Owners of private pools want the floor, walls and waterline scrubbed and the dirt taken out without doing it by hand. They need a corded, tracked pool-cleaning robot that one person can lower in, leave for a two-hour cycle, lift out and empty at the poolside.

The buyer is a moulder of technical plastic parts with its own presses and toolroom. It moulds one material at a time, and its metalwork is limited to short operations on bar and wire. It will make 60,000 robots a year.

The poolside supply and its floating cable exist already. The cable is 18 m long and 8 mm thick, with two 1 mm² cores. Owners must be able to empty and rinse the filter, and renew the scrubbing surfaces, without tools.

| Need | Target or limit |
|---|---|
| Pool | 12 x 6 m, floor, walls and waterline in 2 h |
| Filtered flow | at least 11 m³/h |
| Dirt held | grit from 0.15 mm; at least 2.5 litres in all |
| Size without cable | 470 wide, 490 long, 320 mm high |
| Dry mass | 8.5 kg at most |
| Supply | 30 V DC, 180 W |
| Sealing of electrics | IP68, at 4 m depth |
| Lifting load on the robot | 200 N upward |
| Pull on the cable | 100 N, none of it reaching the connector |
| Safety | a 12 mm test finger must not reach the pump's rotor |
| Water | up to 30 °C, chlorine to 3 mg/l, full sun |
| Works cost | 110 euro at most, without supply and cable |

---

**What the pool asks for**

The floor is 72 m². Walls 1.5 m deep on average add 54 m². A 266 mm brush at 0.19 m/s sweeps 0.05 m²/s, so one full pass takes 42 minutes. Two hours leave a factor of nearly three for overlap and turns.

The hard cases are climbing a wall, a jammed track, a blocked filter, and the lift out of the water.

**Pump in front, basket behind**

The pump unit stands about 200 mm high, up to the roof of its side ducts, and the basket 186 mm. Stacked, they pass 380 mm against a limit of 320, so they stand one behind the other between the tracks.

The basket could come out from below, but the owner would have to turn over a wet robot of 7.5 kg. I put a latched lid on top instead. The basket lifts out, a door opens its floor, and a coarse cage for leaves lifts out of it. Four stiff panels carry 100 micron mesh, which rinses more easily than a cloth bag. The lid's liner closes on the basket's rim. Its screws sit inside that rim, since their 13 mm recesses would let sand past if they crossed it.

**One drive motor, and a jet that steers**

Two drive motors would steer by their tracks. Each is 117 mm long. End to end between gearbox faces 304 mm apart, they leave less than 4 mm on each side of the 63 mm pump motor and no room for the board. The second motor, with its seal, bearing and bridge, also costs more than a hobby servo. The cost limit settles it: one motor drives both tracks, and the pump's jet turns the robot.

A servo swings a tube with one window to the left, the right or the rear outlet, 74° each way. Through gears of 31 and 55 teeth the servo turns 2 × 74 × 55/31 = 263° of its 270°. Jet pressure of about 13 kPa lifts the 73.5 mm tube with 55 N against a small collar. That costs about 0.07 N m of friction, and the drive is rated at 0.9 N m.

A side jet gives at most about 18 N (2 × 13 kPa × 700 mm²), 207 mm above the floor. That can lift one track, which frees the robot to swing but could also upset it. The pump's speed in a turn must be set in a tank.

**Torque through the front wheel**

Driving the wheel directly would need 10.8 N m from the gearbox. A 12-tooth pinion inside a 48-tooth ring in the wheel's rim needs only 2.7 N m at 110 rpm, and the same ring drives the brush at twice ground speed.

I allow 40 N of track pull (2.6 N m at the wheel) and 1 N m at the brush (3.7 N m at the wheel). Together they need 1.6 N m at the pinion.

The teeth carry 2.7 N m / 13.5 mm = 200 N, about 20 MPa in acetal. On the shaft's single flat, plastic would see about 140 MPa at the 3.4 N m peak, so a stainless hexagon sits between them. A 608 bearing in the flange's nose takes the side force. The shaft bends there at 213 N × 20.7 mm / 50 mm³ = 88 MPa.

The right track turns the rear roller, and the roller turns the left track. The tracks are TPU loops stretched 1% over the wheels, so there is no tensioner. In a jam, pinion and track load the 28 mm front stub with under 600 N, about 10 MPa at its root.

**Water path and grip on a wall**

A 75 W motor turns a three-bladed impeller at 2,800 rpm, for about 15 m³/h against 11 kPa. On the way to the rear outlet the narrowest openings are the jet window, 45 × 43 mm, and the lid's 14 slots, 2,140 mm² together. Rubber strips stand 5 mm off the floor round the intake. If they seal, two hooded bypasses still feed the filter.

On a wall, the outlet presses the robot on with 4.2 kg/s × 1.95 m/s = 8 N, and suction inside the strips adds about 12 N. At a friction of 0.6 that holds 12 N, against a submerged weight of about 10 N. The margin is thin. A foam float on the drive motor's side and a steel bar at the rear trim the robot.

**Keeping the motors dry and cool**

Both motors, the servo and the board share one housing of glass-filled PP. The cover's 4 mm O-ring sits in a 3.1 mm gap, a squeeze of 22%. Six clips hold the cover. Air warmed by 50 K pushes with 17 kPa × 0.023 m² = 390 N, or 65 N a clip.

The pump motor loses 24 V × 4 A − 75 W = 21 W. It stands 0.35 mm inside a wetted well with a 2.4 mm wall, about 2.7 K/W, so its can runs near 87 °C in 30 °C water. A thermal cut-out backs this up. The drive motor has neither well nor cut-out, and at full load loses 24 V × 2.8 A − 31 W = 36 W inside the housing. Its temperature over a two-hour cycle has still to be worked out.

**Mouldings, profiles and a little metal**

At 60,000 a year, moulds pay for nearly every piece:
- ASA for the chassis, upper skin and ducts, because of the sun.
- Acetal for gears, wheels and bearings, which run wet without grease.
- PP for most of the basket.

Main walls are mostly 2.5 to 3 mm, with 0.6 to 1° of draft. Since the presses run one material at a time, strips and flaps are separate rubber pieces that plug or screw in.

The roller tubes have an undercut channel along their length, which an extruded PVC profile gives without slides. The barbed edges of the brush skins snap into it. Metal is limited to cut bar, two coiled springs and bought hardware. Screws form their own threads in most plastic bosses, so there are no inserts.

**Cable and leads**

The cable passes a grommet in the front cover. A clip under it stops a pull, and a slack loop runs on to a sealed plug. A swivel takes out twist. Inside, no two lead plugs are alike, and the leads are long enough to connect with the cover held clear.

**Assembly and service**

The motor unit is built and closed first, then seated in the chassis. Brush, roller, wheels and tracks follow from outside, then the side panels. The casing goes on with cover and handle fitted, and basket and lid go in last. The owner needs only the latch, the basket and the skins' seams. A track change needs a screwdriver.

**Check against the brief**

- Pool in 2 h: 42 minutes a pass on paper. Climbing and turning are to be tested. The waterline isn't shown: the 2 N of spare grip is gone once 0.2 litres of the robot stand out of the water. Grip with the brush at the surface must be worked out before release, and thrust or trim changed if it falls short.
- Filtered flow: nearly 13 m³/h estimated, since some 15% leaks in past the filter at the casing's joints. To be tested.
- Dirt: volume met. About 3.3 litres lie inside the mesh, where 2.5 are asked, and leaves have about 2 of them. Grit is missed: the mesh is 0.1 mm, but sand can go round it and back into the pool, through a gap of nearly 0.6 mm where the basket fits over the intake. As the mesh clogs, the basket's whole rim also sinks 0.5 mm away from the lid's liner. The model still has these gaps. Before release the basket must seal all round at both places, sunk or not, yet let its air out, and what it then holds back is to be tested.
- Size: met, 420 x about 440 x 288 mm against 470 x 490 x 320.
- Mass: met, 7.5 kg of the 8.5 allowed.
- Supply: met. At 6 A the cable leaves 157 W, and at full drive load the two motors would take 163 W. So the controller slows the pump to hold both to 135 W together, which leaves 22 W for servo and board. The servo takes 6 V × 3 A = 18 W at most, about 20 W with its converter's loss. The pump then gets 135 − 67 = 68 W of its 96 W, turns about 11% slower and still filters some 11.4 m³/h on paper. Normal driving stays below this.
- IP68 at 4 m: to be tested. The water presses on the cover with about 900 N.
- 200 N lift: to be tested. I estimate 26 MPa, and 9 mm of give at the grip.
- Cable pull: to be tested.
- Finger: met. The gaps before the rotor are under 10 mm, and the finger is 12 mm thick.
- Tool-free care: emptying met; the change of skins is to be tested with owners.
- Water and sun: to be tested, acetal in chlorine above all.
- Cost: not costed. The parts must be priced against the 110 euro before release. The single drive motor, plastic bearings, PVC profiles and self-formed threads serve it.

Weak spots that stay open:
- The front wheels run acetal on acetal, which wears faster than acetal on steel, though at only 0.05 m/s. A wear run must show how long they last.
- A side jet opens the water tube's floor joint slightly and loses about a tenth of its water. If the rest turns the robot too weakly in the tank, the joint must be stiffened.
- The front cover holds back about 0.2 litres when lifted.
- A jammed left track could put 206 N into the right one, so the rear arms need a load test.

design.py (build123d, millimetres) builds the pieces and their assembly, and ends with product, the parts list, where each made piece names the folder of its shop programs. Its other words: bodies: what moves as one, the first standing still; joins: how the copies of a body hold; joints: a tree, each at 0 in the pose drawn; after: joints that move first; holds_by: the pair that keeps a setting, or hand, or load; flexible: thin and springy; stops: copies that meet at the end of a range; couples: gears, screws, belts and cables; rolls: how it runs on the floor; cables: drawn only; order: each copy with the way it comes from, and how far; show: about six seconds of the product at work; comes_out: pulls right out; along: threaded on before the wire is fixed; in_place: wound, tied or threaded where it sits; limbs: a latch, tab or flap that bends as part of its piece; yearly: how many are made in a year; spec: the ratings, loads, sizes and flows of such a product; drives: what moves each axis. Part 1 of 4:

FILE: design.py
"""Corded twin-track pool cleaning robot. x across, y to the rear, z up; the front axle is at y = 0. The robot's left is +x."""

import math
from functools import cache

from build123d import *


# Mouldings
WALL = 2.5
DRAFT = 1
FINE_DRAFT = 0.6  # ribs, bosses, bores and teeth
SHUT_OFF = 4  # lean of the edges at which a mould's halves close on each other
CORNER_R, RIB_ROOT_R = WALL / 2, 0.8  # in the corners between walls and at the roots of posts; at the roots of ribs
BOSS, PILOT, CLEAR = 10, 4, 5.5  # for 5 mm thread-forming screws, WN 1412
SMALL_BOSS, SMALL_PILOT, SMALL_CLEAR = 8, 3.2, 4.5  # for 4 mm thread-forming screws, WN 1412
SEAT = 2  # under a short screw's head: leaves two diameters of thread
PIN_SEAT, PIN_EYE = 3.96, 4.3  # for 4 mm grooved pins, ISO 8742: gripping and running
SIDES = (1, -1)

# Tracks and wheels. The belt lies on the wheels' ribs and bends about its middle, where it has its pitch.
BELT, TREAD = 3, 3
WHEEL_R, WHEEL_RIBS, REAR_RIBS = 64.5, 39, 20
TRACK_PITCH = 2 * math.pi * (WHEEL_R + BELT / 2) / WHEEL_RIBS
REAR_R = REAR_RIBS * TRACK_PITCH / (2 * math.pi) - BELT / 2
TRACK_X, TRACK_W = 171, 36  # inner edge, width
TRACK_TEETH, TRACK_TOOTH = 92, 4.5  # count and height; a tread rib on every second one
WHEELBASE = 329.2  # stretches the track to its pitch
TRACK_STRETCH = 2.4  # the slack track is so much short of each wheel: 1% of its length
AXLE_Z = WHEEL_R + BELT + TREAD
REAR_Z = REAR_R + BELT + TREAD
TRACK_SLOPE = math.degrees(math.atan2(AXLE_Z - REAR_Z, WHEELBASE))
AXLE_SPAN = math.hypot(WHEELBASE, AXLE_Z - REAR_Z)
TRACK_CENTRES = (TRACK_STRETCH, AXLE_Z), (WHEELBASE - TRACK_STRETCH, REAR_Z)
WHEEL_W = 35
WHEEL_WEB, HUB_W, REAR_WEB = 16, 27, 27  # from the wheel's inner face
STUB_D, BUSHING_D, STUB_END, KEY_W = 28, 34, 198.3, 4
SLEEVE_D, SLEEVE_END = 32, 190.5  # rear bearing

# Gears in the right front wheel
MODULE, GEAR_SHIFT, BACKLASH = 2.25, 0.4, 0.4
RING_TEETH, PINION_TEETH, BRUSH_TEETH = 48, 12, 13
GEAR_X, GEAR_W = 172, 14
PINION_ANGLE = 25
PINION_Y = MODULE * (RING_TEETH - PINION_TEETH) / 2 * math.cos(math.radians(PINION_ANGLE))
PINION_Z = AXLE_Z + MODULE * (RING_TEETH - PINION_TEETH) / 2 * math.sin(math.radians(PINION_ANGLE))

# Rollers
BRUSH_R, BRUSH_BEND = 39.5, 2  # over the fins, and how far the floor bends them
BRUSH_Z = BRUSH_R - BRUSH_BEND
BRUSH_Y = -math.sqrt((MODULE * (RING_TEETH - BRUSH_TEETH) / 2) ** 2 - (AXLE_Z - BRUSH_Z) ** 2)
BRUSH_L, BRUSH_WAVE = 266, (0, -1, -2, -3, -4, -4, -2, 1, 3, 4)  # each tab's turn out of its row, from the middle outward
ROLLER_L, ROLLER_WAVE = 300, (0,) * 6
BRUSH_FINS, ROLLER_FINS = (17, 26), (12, 18)  # rows, and the angle that is left bare on each side of the seam for a thumb to press it in
SKIN_T, SKIN_SEAM, TAB_GAP = 2.4, 1.2, 1.2
CHANNEL_W, CHANNEL_D, CHANNEL_LIP, CHANNEL_WALL = 7.2, 4.4, 1, 1.6  # along each tube, for the edges of its skin
FLOOD_D, FLOOD_R = 6.5, 17  # holes in the adaptors that let the air out of the tubes
TUBE_D, TUBE_WALL, TUBE_KEY, TUBE_KEYS = 50, 2, 2.4, 4
TUBE_PLAY = 0.4  # round an adaptor's plug, for the scatter of the extruded bore
BRUSH_JOURNAL, GEAR_HEX, BRUSH_HEX_END = 20, 16, 179
REAR_JOURNAL, REAR_HEX, REAR_CUP = 24, 19, 50.6
BRUSH_BUSHING_D, HOLDER_BOSS_D, HOLDER_BOSS_END, PILOT_PLAY = 24.5, 28.9, 169.5, 0.15
HOLDER_X, HOLDER_STEP, HOLDER_END = 137, 142, 162.3
HOLDER_PROFILE = [(-50, 88, 3), (-50, 12.5, 26), (-3, 12.5, 20), (17, 36, 10), (16, 52, 10), (-3, 75, 10), (-24, 80.5), (-24, 88, 1)]
HOLDER_SCREWS = [(-33, 75), (5, 43)]  # y, z
HOLDER_WINDOW = (149, 71, 11)  # x, z, size

# Side panels
PANEL_X, PANEL_INSET = 207.4, 5
PANEL_CLIPS = [(98, 1), (250, -1)]  # along the panel, and the way of the barb
PANEL_TUBES = [(112, 30), (112, -30), (232, 18), (232, -18)]

# Chassis
FLOOR_Z = 14
FLOOR_TOP = FLOOR_Z + WALL
SIDE_X, CHEEK_R, CHEEK_LIP = 166, 61, 170
CHEEK_WEB_X, CHEEK_WEB_Y, CHEEK_WEB_W = 151.2, -12, (2.8, 4.2)  # from the tub's corner to the cheek: its root, its front, and its thickness at each end at the top
TUB_TOP = 190
TUB_SIDE = [(143, -20, 40), (155.5, -4.5, 8), (155.5, 7, CORNER_R), (200, 7), (200, 272), (157, 272, CORNER_R), (128, 327, 45)]  # its ends meet the cheeks squarely
TUB_PLAN = [(0, -43, 500), *TUB_SIDE, *[(-x, *rest) for x, *rest in TUB_SIDE[::-1]]]
TUNNEL_R = 43
ARM_RIBS, ARM_RIB_PITCH = (205, 260, 205, 260, 205), 8  # on each rear arm, inside the track: where they begin, from the lowest up
ARM_RIB_W, ARM_RIB_X, ARM_RIB_Y, ARM_RIB_GAP = 2.8, 182, 270, 1  # root, crest, where they reach it, and the room round the wheel's rim
RIB_PITCH, RIB_H, APRON_PITCH, APRON_RIB_H = 9.5, 1.5, 7.5, 2.2
INTAKE_Y, INTAKE_W, INTAKE_D, INTAKE_TOP = 201, 156, 27, 42
POSTS, POST_DRAFT = [(s * 126, y) for y in (174, 266) for s in SIDES], 1.6
FRONT_POSTS, FRONT_POST_Z, FRONT_POST_BORE = [(s * 137, 83.5) for s in SIDES], 152, 10.6  # under the handle's feet
JOINT, TONGUE_H = 0.05, 3.5  # between faces that close on each other; the tongue inside the casing's lower edge
SPRINGS = [(s * 90, 219) for s in SIDES]
REST_XS, REST_YS, REST_GAP = (28, 71), (168, 275), 0.5  # ribs under the basket's door, which it settles on as its mesh clogs
STRIP_YS, STRIP_X, STRIP_LIFT = (166, 240), 127, 5  # and the gap under their lips
LONG_STRIP, SHORT_STRIP = (262, 9, 50, 5), (65, 2, 20, 2)  # length, tabs, plug pitch, plugs
PLUG_D = 4.6
BYPASS_X, BYPASS_Y, BYPASS_ROOM, BYPASS_H, BYPASS_BOSS = 133, 220, (42, 33), 16, 13
BYPASS_SCREWS, BYPASS_IN, BYPASS_OUT = [(6, s * 27) for s in SIDES], 10, -15.5  # about the hood's middle: its grids outside and inside the strips
DRAIN_XS, DRAIN_YS, DRAIN_PLUG_Y = (-76, -38, 0, 38, 76), (296, 306), 316
WEIGHT_Y, WEIGHT_Z, WEIGHT_SCREW, WEIGHT_SIZE = 312, 93, 57, (180, 20, 6)

# Casing: z, half width, front, rear, fullness of the front and of the rear corners
CASING_ROWS = [(85, 192, -48, 361, 3.2, 5.0), (175, 175, -24, 353, 3.0, 4.5), (262, 147, 36, 329, 2.8, 4.1)]
CASING_WAIST, CASING_WALL, LIP = 83, 2.8, 6
CASING_EDGE = [(-90, 88), (-27, 99, 25), (2, 147, 30), (45, 147, 80), (110, 128, 150), (165, 129, 150), (400, 186)]  # y, z, radius
RIM_Z, RIM_DIP, RIM_RUN = 249, 23, 75
DECK_Z, FOOT_Z = 236, 224  # top of the brackets inside the rim: on the posts, under the handle
LEDGE_DROP, LEDGE_W, LEDGE_T = 4, 4.2, 2.2  # round the opening: lid and front cover close on it
TRAY = [(94, 10), (170, 10), (170, 80), (143.2, 80, 2.5), (143.2, 89.4, 3), (132, 89.4, 3), (94, 50, 5)]  # under each foot of the handle
TRAY_RIBS = [((95.5, 50.2), (185, 50.2)), ((115, 70), (185, 70)), ((96, 51), (96, -25)), ((126, 80), (126, -15)), ((96, 50.2), (133.5, 86))]
LENS_Z, LENS_W, LENS_H, LENS_BEVEL = 137, 11, 66, 1.6
GRILLE = [(80, 230, 9), (88, 174, 9), (165, 196, 9), (160, 232, 9)]  # y, z, radius
HONEYCOMB_Y, HONEYCOMB_Z, HONEYCOMB_X, CELL = 108, 207, 152.7, 11
GRILLE_BARB_Z, GRILLE_SPIGOT = 211, (36, 36)

# Lid, front cover and handle
SEAM_Y, GAP = 98, 0.6
CROWN_FRONT, CROWN, CROWN_REAR = 8, 24.5, 14
RIDGE_Z, HUMP_Z, HUMP_TOP, HUMP_FOOT, SCOOP = 268, 274, 39, 66, 6
OUTLET_Y, OUTLET_L, OUTLET_SLOTS, OUTLET_PITCH = 302, 38, 7, 10.5
HINGE_X, HINGE_Y, HINGE_Z, LID_OPEN, LID_STOP = 30, 331.5, 255, 100, 3.6
SHELF_Z, SHELF_END = DECK_Z, 148
LINER_SCREWS, LINER_BOSS_Z = [(s * 80, y) for y in (185, 253) for s in SIDES], 244  # inside the basket's rim, which their recesses would open
LATCH_W, LATCH_Y, LATCH_Z, LATCH_LIFT = 94, 77, 271.5, 5
LATCH_SCREWS, TONGUE_Z, TONGUE_W = [(s * 12, 116) for s in SIDES], 254, 38
GROMMET, GROMMET_Z = (67, 42), 239
GROMMET_HOLE = 23  # lets the cable's plug through
# x, front, rear, underside, top, seam
HANDLE_ROWS = [(0, -2, 30, 262, 288, 274), (18, -1.5, 30.5, 262, 288, 274), (36, 0, 33, 262, 287.5, 273.5), (54, 3, 37, 261, 286.5, 272.5), (70, 7, 43, 259, 285, 271), (84, 12, 52, 253, 282, 266),
               (96, 18, 61, 241, 277, 259), (107, 24, 68, 227, 269, 250), (118, 32, 72, 215, 259, 239), (128, 42, 72, 206, 249, 229), (138, 52, 70, 198, 237, 219)]
HANDLE_VENTS, HANDLE_SCREWS = [(s * 50, 12) for s in SIDES], [(s * 28, 15) for s in SIDES]
HANDLE_JOINT_Z, HANDLE_FOOT = 274.5, [(106, 40.5), (116, 60)]  # two screws in each foot
HANDLE_FEET = [(s * x, y) for s in SIDES for x, y in HANDLE_FOOT]

# Motor unit, about the pump's axis
PUMP_Y = 62
CASE_Z, CASE_TOP, CASE_WALL = 56, 128, 3
WELL_GAP, WELL_WALL = 0.35, 2.4  # the pump motor stands close in a thin, wetted well, which takes its heat
COVER_TOP = CASE_TOP + CASE_WALL
LEAD_IN, LEAD_ANGLE = 3, 20  # of the bores that O-rings enter
RIM_R, RIM_TOP, BEAD, BEAD_R = 93, CASE_TOP + LEAD_IN, 1.1, 90.2
RIM_UNDER, BRIM_TOP = RIM_TOP - 3.3, RIM_TOP + CASE_WALL
SEAL_BORE_R, SPIGOT_R, GROOVE_W = 85.5, 82.4, 5.3  # O-ring 164 x 4
LEGS, LEG_Z = [(s * x, y) for x, y in ((75, -20), (70, 33)) for s in SIDES], 42
CLIP_W, CLIP_ANGLES = 16, (0, 55, 125, 160, 240, 300)
COVER_RIBS = (0, 30, 55, 110, 150, 180, 210, 240, 300)
NECK_END, NECK_D, NECK_FLANKS, NECK_SCREW = 142, 59, 61.6, 32.5
NECK_BORE, NECK_SPIGOT = 53.7, 47.5  # O-ring 47 x 4
GEARBOX_X, FLANGE_T, NOSE_END, NOSE_D = 152, 3.8, 18.2, 27.4
BEARING_Z, BEARING_D, BEARING_W, BEARING_RING = 2.8, 22, 7, 12.5  # ball bearing 608 in the nose, between the gearbox and the seal's shoulder
BEARING_SEAT = BEARING_D - 0.04  # bored for a light press
DRIVE_D, DRIVE_GEAR, DRIVE_CAN, DRIVE_PCD, DRIVE_SHAFT_END, DRIVE_FLAT = 42, 50, 67, 35, 30.5, 12
HUB_L = DRIVE_FLAT - 0.4  # of the pinion's hub
SCREW_RING_D, SCREW_RING_DEPTH = 5.5, 0.75  # O-ring 3 x 1
SHAFT_D, SHAFT_FLAT, SEAL_D, SEAL_W = 8, 3, 22, 7  # shaft seal 8 x 22 x 7
PILOT_D = 25  # centring boss of both motors
PUMP_D, PUMP_L, PUMP_FACE, PUMP_PCD, PUMP_TAIL = 63, 85, 116, 48, (20, 3)
WELL_Z = PUMP_FACE - PUMP_L - WELL_GAP - WELL_WALL
PUMP_NECK, PUMP_SOCKET, PUMP_RING_Z, PUMP_GROOVE_W = 25.4, 30.1, 132.5, 4  # O-ring 25 x 3
PUMP_COLLAR, PUMP_STEP = (PUMP_RING_Z - s * PUMP_GROOVE_W / 2 for s in SIDES)  # the groove's sides: on the holder, in the cover
PUMP_NECK_TOP = PUMP_STEP + 2  # the lead-in over which the ring goes on lies beyond its groove
PUMP_EAR_R, PUMP_EARS = 42, (90, 210, 330)
TUBE_FOOT_R, TUBE_FEET = 52, (30, 150, 270)
SOCKET_AT, SOCKET_D, PLUG_TOP, LAMP_AT, LAMP_D = (53, -36), 16, 178, (0, -67), 8
GASKET_T, GLAND_Z = 1, COVER_TOP + 0.8  # gaskets of socket and lamp, and the flanges that squeeze them
BOARD_HOLDER_Z, BOARD_Z, BOARD_T = 71, 84, 1.6
BOARD_HOLDER_SCREWS = [(55, 30), (55, -30)]
BOARD_SCREWS = [(42, 40), (42, -40), (73, 0)]
BOARD_X, BOARD_R, BOARD_HALF = 37, 79, 54
VH, XH = (3.96, 5.8, 8.5, 9.7), (2.5, 4.9, 5.8, 7)  # JST: pitch, length over the outer pins' pitch, width, height
# Family, ways, x, y, turn; no two are alike, so no plug fits another's header
HEADERS = {"supply": (VH, 3, 56, -38, 0), "pump": (VH, 2, 48, 0, 90), "drive": (VH, 4, 43, -27, 90), "servo": (XH, 3, 46, 48.5, 0), "lamp": (XH, 2, 46, -48.5, 0)}
BAG_AT, BAG_SIZE = (57, 0), (30, 40, 11.8)
SERVO_AT, SERVO_Z = (10.1, 63.7), 112.4
SERVO_SPLINE, SPLINE_ROOT, SPLINE_TEETH = 5.9, 5.3, 25
SERVO_SCREWS = [(-24.75, 68.7), (24.75, 58.7)]
SPLINE_TOP, TOWER_TOP = SERVO_Z + 15.4, 147
PIN_Z, PIN_TOP, PIN_FLAT, PIN_FLATS, PIN_CHAMFER = 129, 182, 8, 5, 0.7  # PIN_FLATS: across the two flats at each end

# Pump and jet selector
IMPELLER_Z, IMPELLER_TOP, HUB_D, BLADES = 150, 171, 14, 3
BLADE_ROWS = [(0, 27), (19, 32), (38, 33), (57, 33), (76, 31), (95, 25)]  # angle, radius
BLADE_PITCH = 66
DUCT_R, DUCT_TOP, GUARD_FINS = 34, 173, 24
JET_MODULE, JET_TEETH, SERVO_TEETH, JET_GEAR_Z, JET_GEAR_W = 1.5, 55, 31, 167, 6
SERVO_HUB_Z = JET_GEAR_Z - 5
JET_SWING, PORT_W = 74, 45
WATER_FLOOR, WATER_ROOF, ARM_END = 174, 225, 138
SILL_Z = HONEYCOMB_Z - GRILLE_SPIGOT[1] / 2 + 2  # the arms' ends are closed up to the grilles' spigots
MOUTH_Y, MOUTH_W, MOUTH_FLOOR, MOUTH_ROOF, MOUTH_LIP, MOUTH_BARS = 87, 94, 221.7, 260, 9, 7
LINER_FRONT = PUMP_Y + MOUTH_Y + 3.6
WATER_SCREWS = [(s * x, y) for x, y in ((33, -40), (41, 48)) for s in SIDES]
# Screws that hold the floor against the jet's pressure, beside both walls of an arm and beside the ramp: x, y, the way to the wall, the top of the boss
WATER_TIES = [(109, 5, 115, 185), (108, 69, 286, 185), (56, 75, 165, 218)]
TIE_REACH, TIE_CUP, TIE_PLAY = 13, 13, 0.3  # from the screw into the wall; the cup that stands over each boss, and its play
FLOAT_REACH, FLOAT_SIZE, FLOAT_SCREW = 90, (60, 48, 30), 35

# Filter basket, about its own middle
BASKET_Y, GUIDE_TOP, BASKET_LIFT = 219, 88, 360
PILLAR_X, PILLAR_Y, PILLAR_W = 102, 52.5, 13
DOOR_Z, FRAME_Z, PILLAR_Z, PILLAR_TOP, BASKET_TOP = 36, 38.5, 41, 210, 222
FRAME_SIZE, OPENING, OPENING_CORNER = (217, 118), (195, 95), 6  # the door opens the basket out to the mesh
CAGE, CAGE_Z, CAGE_DRAFT, COLLAR = (165, 71), 39.5, 0.8, (181, 87)  # inside the cage's foot, and the collar that it lifts out by
CAGE_LIFT = 190
VALVE_Z, VALVE_PLUGS = 62, [(x, 2.4) for x in (-55, 0, 55)]
DOOR_HINGE, DOOR_OPEN, DOOR_CATCH, HOOK_LIFT = (60, -54, 33), 251, 58, 7
BAIL_X, BAIL_Z, BAIL_REACH, BAIL_GRIP = 95.4, 217, 59, 12.4
PANEL_T, MESH_T, GROOVE, GRID_RIB, FRAME_LIP = 3, 0.3, 3, 7.8, 5
GATE_ROOM = 0.6  # beside a panel, in the pillar's groove, for the vestige of its gate
SPRING_D, SPRING_WIRE, SPRING_FREE, SPRING_GRIP = 13, 0.8, 36, 0.4

# Cable: of its 18 m, only the length from the robot to the swivel
CABLE_D = 8
CABLE_CLIP_Z, CABLE_CLIP_L, CABLE_CLIP_SCREW = 224.4, 20, 10.5
CABLE_BORE, CABLE_BITE = 0.95 * CABLE_D, 0.8 * CABLE_D  # of the clip, and over its three ribs
SWIVEL_AT, SWIVEL_D, SWIVEL_L = (-310, 110), 30, 55


# Features. A drafted feature has its size at z0 and narrows toward z1.
def rise(length, angle=DRAFT):
    return abs(length) * math.tan(math.radians(angle))


def polar(radius, angle, at=(0, 0)):
    return at[0] + radius * math.cos(math.radians(angle)), at[1] + radius * math.sin(math.radians(angle))


def spaced(count, pitch):
    return [(k - (count - 1) / 2) * pitch for k in range(count)]


def rect(width, depth, at=(0, 0), radius=0):
    return [(at[0] + a * width / 2, at[1] + b * depth / 2, radius) for a, b in ((1, 1), (-1, 1), (-1, -1), (1, -1))]


def hexagon(flats, at=(0, 0), turn=0):
    return [polar(flats / math.sqrt(3), turn + 60 * k, at) for k in range(6)]


def outline(corners, inset=0):
    """A closed wire through corners (x, y) or (x, y, radius), moved inward by inset."""
    points = [Vector(*c[:2]) for c in corners]
    hand = math.copysign(1, sum(a.cross(b).Z for a, b in zip(points, points[1:] + points[:1])))
    bends = []
    for k, corner in enumerate(corners):
        a, b = (points[k] - points[k - 1]).normalized(), (points[(k + 1) % len(points)] - points[k]).normalized()
        at = points[k] + Vector(-a.Y - b.Y, a.X + b.X) * (hand * inset / (1 + a.dot(b)))
        turn = math.atan2(a.cross(b).Z, a.dot(b))
        radius = corner[2] - inset * math.copysign(1, turn * hand) if corner[2:] and corner[2] else 0
        run = radius * math.tan(abs(turn) / 2)
        bends.append([at - a * run, at + (b - a).normalized() * radius * (1 / math.cos(turn / 2) - 1), at + b * run] if radius > 0.4 else [at])
    edges = []
    for bend, following in zip(bends, bends[1:] + bends[:1]):
        edges += [Edge.make_three_point_arc(*bend)] if len(bend) == 3 else []
        edges += [Edge.make_line(bend[-1], following[0])] if (bend[-1] - following[0]).length > 1e-6 else []
    return Wire(edges)


def teardrop(a, a_radius, b, b_radius):
    """The wire round two circles."""
    way = math.degrees(math.atan2(b[1] - a[1], b[0] - a[0]))
    side = math.degrees(math.acos((a_radius - b_radius) / math.dist(a, b)))
    first, second = [polar(a_radius, way + t, a) for t in (side, 180, -side)], [polar(b_radius, way + t, b) for t in (-side, 0, side)]
    return Wire([Edge.make_three_point_arc(*first), Edge.make_line(first[2], second[0]), Edge.make_three_point_arc(*second), Edge.make_line(second[2], first[0])])


def prism(shape, z0, z1, draft=DRAFT, inset=0):
    solid = Solid.extrude(Face(shape if isinstance(shape, Wire) else outline(shape, inset)).translate((0, 0, z0)), (0, 0, z1 - z0))
    if not draft:
        return solid
    return solid.draft([f for f in solid.faces() if abs(f.normal_at().Z) < 0.5], Plane((0, 0, z0), z_dir=(0, 0, z1 - z0)), draft)


def both_ways(shape, middle, z0, z1, draft=FINE_DRAFT):
    """A prism that narrows both ways from its parting."""
    return prism(shape, middle, z0, draft) + prism(shape, middle, z1, draft)


def across(shape, x0, x1, draft=0, inset=0):
    """A side profile (y, z) drawn along x."""
    return Plane.YZ * prism(shape, x0, x1, draft, inset)


def cone(diameter, z0, z1, at=(0, 0), draft=FINE_DRAFT):
    plane = Plane((*at, z0), x_dir=(0.6, 0.8, 0), z_dir=(0, 0, z1 - z0))
    if not draft:
        return Solid.make_cylinder(diameter / 2, abs(z1 - z0), plane)
    return Solid.make_cone(diameter / 2, diameter / 2 - rise(z1 - z0, draft), abs(z1 - z0), plane)


def boss(tip, root, at=(0, 0), diameter=BOSS, draft=FINE_DRAFT):
    """A boss with its size at the tip."""
    return cone(diameter + 2 * rise(tip - root, draft), root, tip, at, draft)


def hole(diameter, z0, z1, at=(0, 0)):
    return cone(diameter, z0, z1, at, 0)


def turned(corners):
    """A section (radius, z) revolved about z."""
    return Solid.revolve(Plane((0, 0, 0), x_dir=(0.6, 0.8, 0), z_dir=(0.8, -0.6, 0)) * Face(outline(corners)), 360, Axis.Z)


def web(a, b, width, z0, z1):
    """A rib from a to b in plan."""
    return Location(((a[0] + b[0]) / 2, (a[1] + b[1]) / 2), math.degrees(math.atan2(b[1] - a[1], b[0] - a[0]))) * prism(rect(math.dist(a, b), width), z0, z1, FINE_DRAFT)


def countersink(z, at=(0, 0)):
    """For an M3 countersunk screw whose head is flush at z."""
    return Pos(*at, z) * turned([(0, 1), (3.4, 1), (3.4, 0), (1.6, -1.8), (1.6, -4.5), (0, -4.5)])


def spot_face(z, way, at, diameter):
    """Thins a wall to SEAT under a screw's head, from its face at z."""
    return hole(diameter, z, z + way * (WALL - SEAT), at)


def flatted(z0, z1, play=0.02):
    """The room for a shaft with its flat, which enters at z0."""
    return boss(z1, z0, diameter=SHAFT_D + 2 * play) & prism(rect(14, 14, (SHAFT_FLAT + play - 7, 0)), z1, z0, -FINE_DRAFT)


def two_flats(z0, z1, play=0.02):
    """The room for an end of the servo pin, which enters at z0."""
    return boss(z1, z0, diameter=SHAFT_D + 2 * play) & prism(rect(PIN_FLATS + 2 * play, 14), z1, z0, -FINE_DRAFT)


def spline(z0, z1, grow=0.0):
    """The teeth of the servo's output."""
    flanks = ((SPLINE_ROOT, -0.42), (SERVO_SPLINE, -0.12), (SERVO_SPLINE, 0.12), (SPLINE_ROOT, 0.42))
    return prism([polar((diameter + grow) / 2, 360 * (k + part) / SPLINE_TEETH) for k in range(SPLINE_TEETH) for diameter, part in flanks], z0, z1, 0)


def lead_in(bore, mouth, way, at=(0, 0)):
    """The taper by which an O-ring enters a bore."""
    return cone(bore + 2 * rise(LEAD_IN, LEAD_ANGLE), mouth, mouth + way * (LEAD_IN + 0.1), at, LEAD_ANGLE)


def toothed(module, teeth, z0, z1, root, tip, shift=0.0, thin=BACKLASH / 2):
    """Involute teeth of 20 degrees, the first on +x, with draft."""
    pressure, pitch = math.radians(20), module * teeth / 2
    base = pitch * math.cos(pressure)

    def section(z, less):
        def flank(radius):
            roll = math.acos(min(base / radius, 1))
            width = module * (math.pi / 2 + 2 * shift * math.tan(pressure)) - thin
            return math.degrees(width / 2 / pitch + math.tan(pressure) - pressure - math.tan(roll) + roll - 1.3 * less / radius)

        radii, edges = [root + (tip - root) * k / 5 for k in range(6)], []
        for k in range(teeth):
            up, down, on = ([(*polar(r - less, 360 * (k + n) / teeth + s * flank(r)), z) for r in radii] for n, s in ((0, -1), (0, 1), (1, -1)))
            edges += [Edge.make_spline(up), Edge.make_line(up[-1], down[-1]), Edge.make_spline(down[::-1]), Edge.make_line(down[0], on[0])]
        return Wire(edges)

    return Solid.make_loft([section(z0, 0), section(z1, rise(z1 - z0, FINE_DRAFT))], ruled=True)


def sharp_edges(shape, way=1):
    """The inside corners of a piece; with way -1 the outside corners of a room, which leave such corners."""
    sides, found = {}, []
    for face in shape.faces():
        for edge in face.edges():
            sides.setdefault(edge, []).append((face.normal_at(edge @ 0.5), edge % 0.5))
    for edge, ((first, along), *others) in sides.items():
        found += [edge for second, _ in others if first.dot(second) < 0.7 and way * second.cross(first).dot(along) > 0.1]
    return ShapeList(found)


def rounded_room(room, radius=CORNER_R, where=lambda at: True):
    """The room with a radius on those of its corners whose middle lies there."""
    return room.solid().fillet(radius, sharp_edges(room, -1).filter_by(lambda edge: where(edge @ 0.5)))


def round_corners(builder, radius=CORNER_R, where=lambda at: True):
    """Puts a radius in those inside corners of the piece whose middle lies there."""
    fillet(sharp_edges(builder.part).filter_by(lambda edge: where(edge @ 0.5)), radius)


def cut(*shapes):
    add(list(shapes), mode=Mode.SUBTRACT)


def trim(shape):
    add(shape, mode=Mode.INTERSECT)


def flipped(shape):
    """The same feature on the other side of the robot."""
    return shape.mirror(Plane.YZ)


def paired(*shapes):
    return [*shapes, *map(flipped, shapes)]


# The skin
def ease(value, start, end):
    t = min(max((value - start) / (end - start), 0), 1)
    return t * t * (3 - 2 * t)


def rim_height(y):
    return RIM_Z - RIM_DIP * math.exp(-y / RIM_RUN)


def casing_row(z):
    weights = [math.prod((z - other[0]) / (row[0] - other[0]) for other in CASING_ROWS if other is not row) for row in CASING_ROWS]
    return [sum(w * row[k] for w, row in zip(weights, CASING_ROWS)) for k in range(1, 6)]


def casing_point(angle, z):
    half, front, rear, front_fullness, rear_fullness = casing_row(z)
    c, s = polar(1, angle)
    depth, n = (rear - CASING_WAIST, rear_fullness) if s > 0 else (CASING_WAIST - front, front_fullness)
    r = (abs(c) ** n + abs(s) ** n) ** (-1 / n)
    return Vector(half * r * c, CASING_WAIST + depth * r * s, z)


def casing_normal(angle, z):
    return (casing_point(angle + 0.5, z) - casing_point(angle - 0.5, z)).cross(casing_point(angle, z + 1) - casing_point(angle, z - 1)).normalized()


def ring_through(points):
    return Wire([Edge.make_spline(points, periodic=True, parameters=list(range(len(points) + 1)))])


ROUND_THE_CASING = [90 + 7.5 * k for k in range(48)]


@cache
def casing_body(inset=0.0, low=86, high=258):
    """The casing as one solid, or a smaller one that lies inset inside it."""
    def point(angle, z):
        n = casing_normal(angle, z)
        return casing_point(angle, z) - Vector(n.X, n.Y) * (inset / (n.X ** 2 + n.Y ** 2))

    return Solid.make_loft([ring_through([point(a, low + (high - low) * k / 4) for a in ROUND_THE_CASING]) for k in range(5)])


@cache
def opening(inset, z0, z1):
    """The outline of the opening in the casing's top, which lid and front cover fill; with draft."""
    def point(angle, less, level):
        z = RIM_Z
        for _ in range(8):
            z = rim_height(casing_point(angle, z).Y)
        n = casing_normal(angle, z)
        at = casing_point(angle, z) - Vector(n.X, n.Y).normalized() * (LIP + less)
        return Vector(at.X, at.Y, level)

    way = math.copysign(math.tan(math.radians(DRAFT)), z1 - z0)
    return Solid.make_loft([ring_through([point(a, inset + way * (z - RIM_Z + 8), z) for a in ROUND_THE_CASING]) for z in (z0, z1)], ruled=True)


def under_curve(points, half=260, floor=-60):
    """All that lies under a smooth side profile."""
    (y0, z0), (y1, z1) = points[0], points[-1]
    return across(Wire([Edge.make_spline([Vector(*p) for p in points]), *Wire.make_polygon([(y1, z1), (y1, floor), (y0, floor), (y0, z0)], close=False).edges()]), -half, half)


def under_rim(drop=0.0):
    return under_curve([(y, rim_height(y) - drop) for y in range(-100, 440, 20)])


def edge_profile():
    return [*CASING_EDGE, (CASING_EDGE[-1][0], -60), (CASING_EDGE[0][0], -60)]


def under_edge(drop=0.0):
    """All that lies under the casing's lower edge."""
    return across(edge_profile(), -260, 260, inset=drop)


def top_height(x, y):
    """The top of lid and front cover: a crown, the ridge of the jet duct with its hump, and on each side a brow with a scoop behind it."""
    half = casing_row(RIM_Z)[0] - LIP
    ends = ((CASING_WAIST - y) / 70) ** 2.9 if y < CASING_WAIST else ((y - CASING_WAIST) / 243) ** 6
    crown = CROWN_FRONT + (CROWN - CROWN_FRONT) * ease(y, 12, 90) - (CROWN - CROWN_REAR) * ease(y, 100, 260)
    z = rim_height(y) + 0.8 + crown * (1 - abs(x / half) ** 2.9 - ends)
    z += 3 * ease(abs(x), 100, 62) * ease(abs(x), 36, 56) * ease(y, 55, 85) * ease(y, 125, 92)
    ridge = RIDGE_Z + (HUMP_Z - RIDGE_Z) * ease(y, 230, 296) - 5 * ease(y, 290, 345) - (x / 36) ** 2
    z += (ridge - z) * ease(abs(x), HUMP_FOOT, HUMP_TOP) ** 1.5 * ease(y, 100, 170)
    return z - SCOOP * ease(abs(x), 36, 60) * ease(abs(x), 132, 80) * ease(y, 103, 120) * ease(y, 230, 120)


@cache
def under_top(wall=0.0):
    def height(x, y):
        return top_height(x, y) - wall * math.hypot(1, (top_height(x + 3, y) - top_height(x - 3, y)) / 6, (top_height(x, y + 3) - top_height(x, y - 3)) / 6)

    face = Face.make_surface_from_array_of_points([[(x, y, height(x, y)) for x in range(-155, 156, 5)] for y in range(-6, 340, 6)], tol=0.15, min_deg=3, max_deg=5)
    return Solid.extrude(face, (0, 0, -120))


def above(z, y0=-200, y1=500):
    return prism(rect(600, y1 - y0, (0, (y0 + y1) / 2)), z, 400, 0)


def below(z):
    return prism(rect(1000, 1000), z, z - 500, 0)


# Casing
def side_point(y, z):
    """How far out the casing's side is at y and z."""
    half, front, rear, front_fullness, rear_fullness = casing_row(z)
    depth, n = (rear - CASING_WAIST, rear_fullness) if y > CASING_WAIST else (CASING_WAIST - front, front_fullness)
    return half * (1 - abs((y - CASING_WAIST) / depth) ** n) ** (1 / n)


def grille_prism(inset):
    return across(GRILLE, 184, 144, DRAFT, inset)


def lens_prism(inset=0.0):
    slot = teardrop((0, LENS_Z - (LENS_H - LENS_W) / 2), LENS_W / 2 - inset, (0, LENS_Z + (LENS_H - LENS_W) / 2), LENS_W / 2 - inset)
    return Plane.XZ * prism(slot, 55, 5, FINE_DRAFT)


def hinge_bore(diameter):
    return Plane.YZ * hole(diameter, HINGE_X - 8, 220, (HINGE_Y, HINGE_Z))


def deck_cutter():
    """The opening in the casing's top: down to the ledge, and inside that to the brackets."""
    rebate = rounded_room(opening(0, 280, 218) - under_rim(LEDGE_DROP + JOINT), GAP - 0.1, lambda at: at.Z < 270)
    return rebate + (opening(LEDGE_W, 282, FOOT_Z) - (below(DECK_Z) & above(200, SEAM_Y)))


def head_notches():
    """Room in the ledge for the heads of the rear screws."""
    return [boss(DECK_Z, RIM_Z, at) for at in POSTS[2:]]


def over_trays():
    """All that lies over the trays under the handle; their open edges lean."""
    return paired(prism(TRAY, FOOT_Z - WALL, FOOT_Z + 20, -SHUT_OFF, 0.3))


def over_brackets():
    """The same over the brackets on the posts."""
    return paired(*[prism(rect(40, 19, (x + 13, y)), DECK_Z - WALL, RIM_Z + 1, -SHUT_OFF) for x, y in POSTS[::2]])


def between_ribs(at):
    """Whether a point lies in the pockets under a tray or a bracket."""
    under_tray = at.Z < FOOT_Z - WALL + (0.1 if at.Y < 76 else -0.1) and Face(outline(TRAY, 2)).is_inside((abs(at.X), at.Y))
    return under_tray or (abs(at.Z - DECK_Z + WALL) < 0.1 and min(abs(at.Y - y) for _, y in POSTS) < 7.5)


def casing_room():
    """The inside of the casing, less the ledge, the brackets on the posts and the ribbed trays under the handle."""
    ledge = opening(-2, 262, 214) - under_rim(LEDGE_DROP + LEDGE_T)
    trays = [opening(LEDGE_W - LEDGE_T, 264, 212) & room for room in over_trays() + over_brackets()]
    ribs = [web((x - 7, y + s * 8), (x + 63, y + s * 8), 2.8, 260, DECK_Z - 15) for x, y in POSTS[::2] for s in SIDES] + [web(a, b, 3.2, 260, FOOT_Z - 18) for a, b in TRAY_RIBS]
    room = (casing_body(CASING_WALL, 84, 256) - paired(*ribs)).solid()
    room = room.fillet(RIB_ROOT_R, sharp_edges(room, -1).filter_by(GeomType.BSPLINE).filter_by_position(Axis.Z, 200, 255))  # where the ribs meet the skin
    return rounded_room((room & under_rim(WALL)) - ledge - trays - paired(boss(FRONT_POST_Z, FOOT_Z - 1, FRONT_POSTS[0])), RIB_ROOT_R, between_ribs)


def make_casing():
    with BuildPart() as casing:
        add(casing_body())
        cut(lens_prism())
        chamfer(casing.faces().sort_by(SortBy.AREA)[-1].edges().filter_by(lambda edge: abs(edge.center().Z - LENS_Z) < LENS_H / 2 + 1 and edge.center().Y < 0), LENS_BEVEL)
        trim(under_rim())
        tail = [(HINGE_Y - 4.5, 225), (HINGE_Y - 4.5, HINGE_Z + 4.5, 4.4), (HINGE_Y + 1, HINGE_Z + 4.5), (HINGE_Y + 7, HINGE_Z + LID_STOP), (HINGE_Y + 7.8, 225)]
        add(paired(across(tail, HINGE_X - 4, HINGE_X + 4) & prism(rect(4.4, 40, (HINGE_X, HINGE_Y)), 225, 270, FINE_DRAFT)))  # hinge lugs, whose tails stop the lid
        cut(casing_room())
        cut(under_edge())
        cut(deck_cutter())
        cut(*head_notches())
        cut(*[hole(CLEAR, DECK_Z - 4, DECK_Z + 1, at) for at in POSTS], *[hole(CLEAR, FOOT_Z - 4, FOOT_Z + 1, at) for at in HANDLE_FEET])
        cut(*[cone(PILOT, FRONT_POST_Z, FRONT_POST_Z + 15, at) for at in FRONT_POSTS], *[cone(6.6, FOOT_Z, FRONT_POST_Z + 17, at) for at in FRONT_POSTS])
        cut(*paired(grille_prism(2.4), hinge_bore(PIN_SEAT)))
    return casing.part


def grille_floor(depth):
    """All that lies behind the floor of a grille's pocket: the honeycomb's plate, and a ramp toward the rear."""
    def plan(z):
        x = HONEYCOMB_X - depth - rise(1, 16) * (z - HONEYCOMB_Z)
        return outline([(x, 60), (x, HONEYCOMB_Y + 19), (x + 7, 170), (100, 170), (100, 60)]).translate((0, 0, z))

    return Solid.make_loft([plan(160), plan(245)], ruled=True)


def grille_barbs():
    """Front and rear: y of the pocket's wall, the way out, and x just behind the casing's wall."""
    front, rear = (a[0] + (b[0] - a[0]) * (GRILLE_BARB_Z - a[1]) / (b[1] - a[1]) for a, b in (GRILLE[:2], GRILLE[2:]))
    return [(y, way, side_point(y, GRILLE_BARB_Z + 2) - 3.2) for y, way in ((front + 3, -1), (rear - 3, 1))]


@cache
def make_left_grille():
    with BuildPart() as grille:
        add((grille_prism(0) & casing_body(-1.8)) - casing_body(-0.1, 84, 256))
        add((grille_prism(2.6) & casing_body(-1)) - grille_floor(2.2))
        spigot = rect(*GRILLE_SPIGOT, (HONEYCOMB_Y, HONEYCOMB_Z), 5)
        add((across(spigot, 162, ARM_END - 3, DRAFT) & grille_floor(1)) - Pos(0, PUMP_Y) * water_ends(0.15))  # meets the water tube
        cut(rounded_room(grille_prism(4.4) - grille_floor(0), 0.8, lambda at: at.X < 180), across(spigot, ARM_END - 3, 162, DRAFT, 2.1) & grille_floor(2.2))
        cells = [(HONEYCOMB_Y + a * CELL * 0.866, HONEYCOMB_Z + z) for a in spaced(4, 1) for z in spaced(3 if (a + 0.5) % 2 else 4, CELL)]
        cut(*[across(hexagon(CELL - 1.4, at), 166, 141) & across(spigot, 166, 141, DRAFT, 2.6) for at in cells])
        for y, way, x in grille_barbs():
            add(prism([(x, y - way), (x, y + way * 1.1), (x - 0.6, y + way * 1.1), (x - 2.5, y - way)], GRILLE_BARB_Z - 1.5, GRILLE_BARB_Z + 1.5, 0))
    return grille.part


def make_right_grille():
    with BuildPart() as grille:
        add(make_left_grille())
        mirror(about=Plane.YZ, mode=Mode.REPLACE)
    return grille.part


def make_lens():
    with BuildPart() as lens:
        add(lens_prism(-3) & casing_body(CASING_WALL + 0.05))  # flange
        add(lens_prism(0.1) & casing_body(LENS_BEVEL + 0.2))
        cut(casing_body(CASING_WALL + 1.6, 84, 256))
    return lens.part


# Front cover, lid and latch
def foot_pockets(wall):
    """The handle's feet reach down into these, and clamp their floors on the casing's trays."""
    radius = BOSS / 2 + 0.3 + wall
    return paired(prism(teardrop(HANDLE_FOOT[0], radius, HANDLE_FOOT[1], radius), FOOT_Z + WALL - wall, 275, -FINE_DRAFT))


def cover_underside():
    """All that lies under the front cover: its skirt stands on the ledge."""
    return under_rim(LEDGE_DROP) - (opening(LEDGE_W + 0.2, 284, 216) & above(SHELF_Z, 74)) - foot_pockets(WALL)


def finger_recess(grow=0.0):
    side = [(50, 262), (82, SHELF_Z + WALL, 6), (130, SHELF_Z + WALL), (130, 290), (50, 290)]
    return across(side, -60, 60, inset=-grow) & prism(rect(LATCH_W + 5, 120, (0, 95)), 280, 225, inset=-grow)


def ahead_of(y, z0=215):
    return prism(rect(400, 200, (0, y - 100)), z0, 290)


@cache
def cover_body(wall):
    """The front cover as one solid; with a wall, the room under it."""
    seat = cone(37 - 2 * wall, 215 - wall, GROMMET_Z - wall, GROMMET, 2)
    bowl = boss(GROMMET_Z - wall, 275, GROMMET, 34 + 2 * wall, 12)
    whole = ((under_top(wall) + seat) & opening(GAP + wall, 215 - wall, 290) & ahead_of(SEAM_Y - wall, 215 - wall)) - foot_pockets(wall)
    if not wall:
        return whole - rounded_room(finger_recess(), where=lambda at: at.Y < 125 and at.Z < 260) - rounded_room(bowl, 1, lambda at: at.Z < 270)
    room = rounded_room(whole - finger_recess(wall), where=lambda at: at.Z > 222 and math.dist((at.X, at.Y), GROMMET) > 20)
    return rounded_room(room - bowl, 1, lambda at: at.Z > GROMMET_Z and math.dist((at.X, at.Y), GROMMET) < 28)


def grommet_slot():
    return prism(rect(15, 40, (GROMMET[0], GROMMET[1] - 20)), 260, 215)


def tongue_room(play=0.0):
    """Round the latch's tongue, and widening below it."""
    return prism(rect(TONGUE_W, 11, (0, SEAM_Y + 1)), TONGUE_Z + 2.3, SHELF_Z - 2, -SHUT_OFF, -play)


def make_front_cover():
    post_x, post_y = POSTS[0]
    notch = MOUTH_W / 2 + 5
    half = [(160, SEAM_Y - 2), (160, post_y + 9), (post_x - 8, post_y + 9, 5), (post_x - 8, SHELF_END, 5), (notch, SHELF_END, 3), (notch, SEAM_Y + 12, 5)]
    shelf = prism(half + [(-x, *rest) for x, *rest in half[::-1]], SHELF_Z, SHELF_Z + WALL, 0)
    sill = prism(rect(320, 6, (0, SEAM_Y + 2)), SHELF_Z + 1, SHELF_Z + 6, 0) & under_rim(LEDGE_DROP + JOINT)
    with BuildPart() as cover:
        add(cover_body(0))
        add(opening(LEDGE_W + 0.4, 215, 290) & (shelf + sill))  # under the lid, whose front wall closes on the sill
        add(prism(rect(2 * TONGUE_W, 2.4, (0, SEAM_Y + 1.8)), SHELF_Z + 1, TONGUE_Z - 0.4, FINE_DRAFT) & tongue_room())  # fills that wall's notch under the latch
        round_corners(cover, GAP - 0.1, lambda at: abs(at.Y - SEAM_Y) < 0.6 and 60 < abs(at.X) < 130)
        cut(cover_body(WALL))
        cut(cover_underside())
        cut(prism(rect(16.8, 5.8, (0, SEAM_Y - 5.7)), SHELF_Z - 1, SHELF_Z + WALL + 0.2, 0))  # keeper of the latch
        cut(*[hole(CLEAR, SHELF_Z - 1, SHELF_Z + 3, at) for at in POSTS[:2]], *[hole(CLEAR, FOOT_Z - 1, FOOT_Z + 3, at) for at in HANDLE_FEET])
        cut(hole(GROMMET_HOLE, GROMMET_Z - 4, GROMMET_Z + 1, GROMMET), grommet_slot())
    return cover.part


def grommet_slit():
    return prism(rect(1, 20, (0, 10)), 8, -6, FINE_DRAFT)


def make_grommet():
    """Slit at one side: it is slipped on the cable, and pushed into the front cover from above."""
    waist = GROMMET_HOLE / 2 - 0.1
    with BuildPart() as grommet:
        with BuildSketch(Plane.XZ):
            add(Face(outline([(6, -4.5), (waist + 0.5, -4.5), (waist + 1.6, -3.2), (waist + 1.6, -WALL), (waist, -WALL), (waist, 0), (16, 0, 1), (16, 5, 3.5), (9, 7, 2), (3.4, -1, 4)])))
        revolve(axis=Axis.Z)
        add(across([(-8, 0.5), (-20, 0.5, 3), (-23, -7), (-23, -10), (-19, -10), (-16, -WALL), (-8, -WALL)], -7, 7))  # fills the slot down to the casing's rim
        cut(grommet_slit())
    return grommet.part


def cable_jaw():
    """The clip's bore, with the ribs that bite into the jacket."""
    ribs = [corner for z in spaced(3, 6) for corner in ((CABLE_BORE / 2, z - 1.2), (CABLE_BITE / 2, z - 0.4), (CABLE_BITE / 2, z + 0.4), (CABLE_BORE / 2, z + 1.2))]
    return Plane.XZ * turned([(0, -CABLE_CLIP_L), (CABLE_BORE / 2, -CABLE_CLIP_L), *ribs, (CABLE_BORE / 2, CABLE_CLIP_L), (0, CABLE_CLIP_L)])


def make_cable_clip():
    """Two of these squeeze the cable under the grommet, and pass a pull on it to the front cover."""
    plan = rect(2 * CABLE_CLIP_SCREW + 13, CABLE_CLIP_L, radius=3)
    with BuildPart() as clip:
        add([Plane.XZ * hole(CABLE_BORE + 2 * WALL, -CABLE_CLIP_L, CABLE_CLIP_L), prism(rect(50, 30), 0, 3, 0)])
        add([prism(rect(50, 4, (0, s * CABLE_CLIP_L / 2)), 1, 6) for s in SIDES])
        trim(prism(plan, 0, 10))
        add(boss(10, 1, (CABLE_CLIP_SCREW, 0), SMALL_BOSS))
        cut(cable_jaw(), cone(SMALL_PILOT, 0, 10, (CABLE_CLIP_SCREW, 0)), hole(SMALL_CLEAR, 0, 3, (-CABLE_CLIP_SCREW, 0)))
    return clip.part

def hinge_ears():
    side = [(HINGE_Y - 8.5, HINGE_Z - 4.5), (HINGE_Y + 4.5, HINGE_Z - 4.5, 4.4), (HINGE_Y + 4.5, HINGE_Z + 4.5, 4.4), (HINGE_Y - 8.5, HINGE_Z + 4.5)]
    return [across(side, HINGE_X - 10, HINGE_X + 10) & both_ways(rect(3.4, 40, (HINGE_X + s * 4.1, HINGE_Y)), HINGE_Z, HINGE_Z - 6, HINGE_Z + 6) for s in SIDES]


def ahead_of_lid(wall=0.0):
    return prism(rect(400, 200, (0, SEAM_Y + 2 * GAP + wall - 100)), 290, 215)


def tongue_notch():
    """In the lid's front wall: for the latch's tongue, and above that a vent that lets the air out of the lid."""
    return tongue_room(0.5) + prism(rect(6.6, 8, (0, SEAM_Y + 1)), TONGUE_Z, RIDGE_Z - 4, SHUT_OFF)


def lid_room():
    return rounded_room((under_top(WALL) & opening(GAP + WALL, 228, 288)) - ahead_of_lid(WALL), where=lambda at: at.Y < SEAM_Y + 5 and at.Z > RIM_Z)


def outlet_slots():
    places = [(x, OUTLET_Y + y) for x in spaced(OUTLET_SLOTS, OUTLET_PITCH) for y in spaced(2, OUTLET_L / 2 + 1)]
    return [prism(rect(OUTLET_PITCH - 2, OUTLET_L / 2 - 1, at), HUMP_Z + 1, HUMP_Z - 9, FINE_DRAFT) for at in places]


def make_lid():
    with BuildPart() as lid:
        add(under_top() & opening(GAP, 230, 290))
        add(paired(*hinge_ears()))
        bosses = [(at, LINER_BOSS_Z, BOSS, PILOT) for at in LINER_SCREWS] + [(at, TONGUE_Z + 1.9, SMALL_BOSS, SMALL_PILOT) for at in LATCH_SCREWS]
        cut(lid_room() - [boss(z, 280, at, size) for at, z, size, _ in bosses])
        cut(under_rim(LEDGE_DROP))
        cut(ahead_of_lid(), tongue_notch())
        cut(*[cone(pilot, z, top_height(*at) - WALL - 0.3, at) for at, z, _, pilot in bosses])
        cut(*outlet_slots())
        cut(*paired(hinge_bore(PIN_EYE)))
    return lid.part


def liner_underside(lift=0.0):
    return across([(100, BASKET_TOP + lift), (290, BASKET_TOP + lift, 15), (325, 249 + lift), (325, 150), (100, 150)], -150, 150)


def liner_cups():
    return [cone(13.4, BASKET_TOP, LINER_BOSS_Z - SEAT, at, 3) for at in LINER_SCREWS]


def make_lid_liner():
    """Shuts the basket, and is the duct to the jet outlet: it lands on the water tube's lip, and ends at the lid's skirt."""
    side, cheek = MOUTH_W / 2 + 1.7, PUMP_Y + MOUTH_Y - 5
    half = [(114, LINER_FRONT, 6), (114, 286, 10), (side + 2, 286), (side + 2, 330)]
    walls = [prism(rect(2.8, 330 - start, (s * side, (330 + start) / 2)), BASKET_TOP - 1, 280, FINE_DRAFT) for start in (99, cheek) for s in SIDES]
    with BuildPart() as liner:
        add([liner_underside(WALL), *walls[:2]])
        add([cone(18, BASKET_TOP + 1, LINER_BOSS_Z, at, 3) for at in LINER_SCREWS])
        round_corners(liner, where=lambda at: 100 < at.Y < 324)
        trim(prism(half + [(-x, *rest) for x, *rest in half[::-1]], BASKET_TOP - 2, 282, FINE_DRAFT) + walls[2:])
        trim(under_top(WALL + 0.3))
        trim(opening(GAP + WALL + 0.3, 215, 290))
        cut(liner_underside())
        cut(*liner_cups())
        cut(*[hole(CLEAR, LINER_BOSS_Z - 3, LINER_BOSS_Z, at) for at in LINER_SCREWS])
    return liner.part


def make_latch():
    back = SEAM_Y - 3  # rear face of the web under the pad
    pad = [(LATCH_Y, LATCH_Z - 1.5, 1), (LATCH_Y + 10, LATCH_Z, 20), (SEAM_Y + 2, LATCH_Z), (SEAM_Y + 2, LATCH_Z - 2.6), (back, LATCH_Z - 2.6, CORNER_R), (back, TONGUE_Z), (back - 2.8, TONGUE_Z),
           (back - 2.8, LATCH_Z - 2.8, 1.5), (LATCH_Y + 2.8, LATCH_Z - 3.6), (LATCH_Y + 2.8, LATCH_Z - 6), (LATCH_Y, LATCH_Z - 6)]
    tongue = [(back - 1.5, TONGUE_Z), (back + 27.5, TONGUE_Z), (back + 27.5, TONGUE_Z + 2), (back, TONGUE_Z + 2, CORNER_R), (back, TONGUE_Z + 4), (back - 1.5, TONGUE_Z + 4)]
    hook = [(back + 2, TONGUE_Z + 1), (back + 2, TONGUE_Z), (back, TONGUE_Z, CORNER_R), (back, SHELF_Z - 0.25), (back + 1.2, SHELF_Z - 0.25), (back + 1.2, SHELF_Z - 1), (back - 1, SHELF_Z - 5),
            (back - 2.8, SHELF_Z - 5), (back - 2.8, TONGUE_Z + 1)]
    with BuildPart() as latch:
        add(Plane.YZ * both_ways(pad, 0, -LATCH_W / 2, LATCH_W / 2))
        add(Plane.YZ * both_ways(tongue, 0, -TONGUE_W / 2, TONGUE_W / 2))  # spring tongue
        add(Plane.YZ * both_ways(hook, 0, -8, 8))
        cut(*[hole(SMALL_CLEAR, TONGUE_Z - 1, TONGUE_Z + 3, at) for at in LATCH_SCREWS])
    return latch.part


# Handle
def handle_rows():
    return [(-r[0], *r[1:]) for r in HANDLE_ROWS[:0:-1]] + HANDLE_ROWS


@cache
def handle_body(wall=0.0):
    rows, sections = handle_rows(), []
    for k, (x, *sizes, seam) in enumerate(rows):
        before, after = rows[max(k - 1, 0)], rows[min(k + 1, len(rows) - 1)]
        front, rear, low, top = (v + s * wall * min(math.hypot(1, (after[i] - before[i]) / (after[0] - before[0])), 1.5) for i, v, s in zip((1, 2, 3, 4), sizes, (1, -1, 1, -1)))
        halves = []
        for high in (top - seam, low - seam):
            shape = [(1, 0), (0.94, 0.4), (0.76, 0.76), (0.42, 0.95), (0, 1)]
            points = [Vector(x * (1 + wall / 2000), (front + rear) / 2 + a * (rear - front) / 2, seam + b * high) for a, b in shape + [(-a, b) for a, b in shape[-2::-1]]]
            halves.append(Edge.make_spline(points, parameters=list(range(len(points)))))
        sections.append(Wire(halves))
    return Solid.make_loft(sections)


def under_handle_seam(lift=0.0):
    points = [(r[0], r[5] + lift) for r in handle_rows()]
    return Rot(0, 0, -90) * under_curve([(-200, points[0][1] - 62), *points, (200, points[0][1] - 62)], 150, 100)


def under_handle_feet(lift=0.0):
    return Pos(0, 0, 0.15 + lift) * under_top()


def make_handle_top():
    sole, (front, rear) = FOOT_Z + WALL, HANDLE_FOOT
    foot = [boss(sole, 285, at) for at in HANDLE_FOOT] + [web(front, rear, 3, 285, sole)]
    feet = paired(foot[0] + foot[1:] - [cone(PILOT, sole, 285, at) for at in HANDLE_FOOT])
    middles = [(x, (ahead + behind) / 2) for x, ahead, behind, *_ in HANDLE_ROWS]
    ribs = paired(*[web(a, b, 2.2, 290, 230) for a, b in ((middles[4], polar(4, 180, front)), (polar(4, 0, front), (135, 45)), (polar(4, 190, rear), (80, 53)), (polar(4, 0, rear), (140, 60)))])
    with BuildPart() as shell:
        add(handle_body())
        cut(handle_body(WALL) - feet - ribs - [boss(HANDLE_JOINT_Z, 295, at, SMALL_BOSS) - cone(SMALL_PILOT, HANDLE_JOINT_Z, 295, at) for at in HANDLE_SCREWS])
        cut(under_handle_seam(0.4) - feet)
        cut(under_handle_feet() - feet)
        add([foot & below(245) for foot in feet])
        cut(*[cone(4.5, 292, 278, at) for at in HANDLE_VENTS])
    return shell.part


def make_handle_bottom():
    cups = [boss(HANDLE_JOINT_Z, 255, at, 12.6, 2) for at in HANDLE_SCREWS]
    with BuildPart() as shell:
        add(handle_body())
        cut(handle_body(WALL) - cups)
        trim(under_handle_seam(-0.1) + cups)
        cut(under_handle_feet())
        cut(*[boss(HANDLE_JOINT_Z - 2, 255, at, 8.4, 2) for at in HANDLE_SCREWS])
        cut(*[hole(SMALL_CLEAR, HANDLE_JOINT_Z - 3, HANDLE_JOINT_Z, at) for at in HANDLE_SCREWS])
    return shell.part


# Chassis
def tub_profile():
    """The tub from the side: a flat floor between the tunnels of brush and roller."""
    front_roof, rear_roof, run = BRUSH_Z + TUNNEL_R, REAR_Z + TUNNEL_R, rise(TUNNEL_R, 44)
    front, rear, spread = BRUSH_Y + run, WHEELBASE - run, rise(rear_roof - FLOOR_Z, 2)
    return [(-90, front_roof), (front, front_roof, TUNNEL_R), (front + spread, FLOOR_Z, 6), (rear - spread, FLOOR_Z, 6), (rear, rear_roof, TUNNEL_R), (420, rear_roof), (420, 260), (-90, 260)]


@cache
def tub_room():
    plan = prism(TUB_PLAN, TUB_TOP + 2, 0, inset=WALL) & prism(rect(2 * SIDE_X - 3.4, 900), TUB_TOP + 2, 0, FINE_DRAFT)
    walls = rounded_room(plan, CORNER_R + 0.5, lambda at: 1 < at.Z < TUB_TOP)
    return rounded_room(walls & across(tub_profile(), -200, 200, inset=WALL), where=lambda at: at.Z < TUB_TOP)


def cheek_inside(z):
    return SIDE_X - 2.2 - rise(1, FINE_DRAFT) * (z - FLOOR_Z)


def beyond_cheek():
    """All that lies outside the inner face of the left cheek."""
    return Plane.XZ * prism([(cheek_inside(0), 0), (300, 0), (300, 260), (cheek_inside(260), 260)], 150, -450, 0)


def under_flange(lift=0.0):
    """All that lies under the flange which the casing stands on; it rises toward the sides."""
    return Solid.make_loft([Plane.YZ.offset(x) * outline(edge_profile(), JOINT + WALL - lift - up) for x, up in ((-260, 3), (-160, 0), (160, 0), (260, 3))], ruled=True)


def flange_tongue():
    """Stands inside the casing's lower edge, at the front and from the wheels to the rear."""
    def point(angle, level):
        z = CASING_EDGE[3][1]
        for _ in range(8):
            y = casing_point(angle, z).Y
            z = next(a[1] + (b[1] - a[1]) * (y - a[0]) / (b[0] - a[0]) for a, b in zip(CASING_EDGE, CASING_EDGE[1:]) if y <= b[0])
        n = casing_normal(angle, z)
        at = casing_point(angle, z) - Vector(n.X, n.Y).normalized() * (CASING_WALL + 2.9 + rise(z - level))
        return Vector(at.X, at.Y, level)

    inside = Solid.make_loft([ring_through([point(a, level) for a in ROUND_THE_CASING]) for level in (80, 200)], ruled=True)
    ring = (casing_body(CASING_WALL + 0.15, 84, 256) - inside) & (prism(rect(200, 60, (0, -50)), 80, 200) + prism(rect(420, 360, (0, 205)), 80, 200))
    return ring & under_edge(-TONGUE_H)


def panel_place(along, up):
    """y and z of a point on a side panel."""
    return polar(up, 90 - TRACK_SLOPE, polar(along, -TRACK_SLOPE, (0, AXLE_Z)))


def strip_plugs():
    return [(x, y) for y in STRIP_YS for x in spaced(LONG_STRIP[3], LONG_STRIP[2])] + [(s * STRIP_X, sum(STRIP_YS) / 2 + y) for s in SIDES for y in spaced(SHORT_STRIP[3], SHORT_STRIP[2])]


def bypass_places():
    """The middle of each bypass, with x outward."""
    return [Location((s * BYPASS_X, BYPASS_Y), 90 - 90 * s) for s in SIDES]


def tunnel_height(y, radius=TUNNEL_R):
    return REAR_Z + math.sqrt(radius ** 2 - (y - WHEELBASE) ** 2)


def tub_ribs():
    """The fine upright ribs on the tub's apron, rear and flanks."""
    rim, ribs = outline(TUB_PLAN), []
    for middle, count, pitch, height, top, width, foot in (((0, -40), 35, APRON_PITCH, APRON_RIB_H, 125, 4.6, 70), ((0, 327), 37, RIB_PITCH, RIB_H, TUB_TOP, 6, 84)):
        start = rim.param_at_point(rim.closest_points(middle)[0])
        for run in spaced(count, pitch):
            at, way = rim.position_at((start + run / rim.length) % 1), rim.tangent_at((start + run / rim.length) % 1)
            ribs.append(Plane(at, x_dir=way) * prism(rect(width, 8, (0, 4 - height + rise(TUB_TOP - top))), top, foot))
    flanks = [190.2 + run for run in spaced(16, RIB_PITCH)]
    return ribs + paired(*[across(rect(4, 90, (y, 129 if y > 200 else 155)), SIDE_X - 1, SIDE_X + RIB_H) for y in flanks])


def arm_ribs():
    """Carry the track's pull from the rear bearing into the tub's wall, and dip under the wheel's rim."""
    inner, outer, lean = REAR_CUP / 2 - ARM_RIB_GAP, REAR_R + ARM_RIB_GAP, rise(WHEEL_W, 2)
    rim = turned([(inner, CHEEK_LIP, CORNER_R), (outer, CHEEK_LIP, CORNER_R), (outer + lean, CHEEK_LIP + WHEEL_W), (inner - lean, CHEEK_LIP + WHEEL_W)])
    ribs = []
    for up, start in zip(spaced(len(ARM_RIBS), ARM_RIB_PITCH), ARM_RIBS):
        plan = [(SIDE_X - 1, start), (SIDE_X + 2, start + 1), (ARM_RIB_X, ARM_RIB_Y), (ARM_RIB_X, WHEELBASE - 4), (SIDE_X - 1, WHEELBASE - 4)]
        ribs.append(across(rect(300, ARM_RIB_W, (WHEELBASE, REAR_Z + up)), SIDE_X - 1, ARM_RIB_X + 1, FINE_DRAFT) & prism(plan, 0, 100, 0))
    return [rib - Plane.YZ * Pos(WHEELBASE, REAR_Z) * rim for rib in ribs]
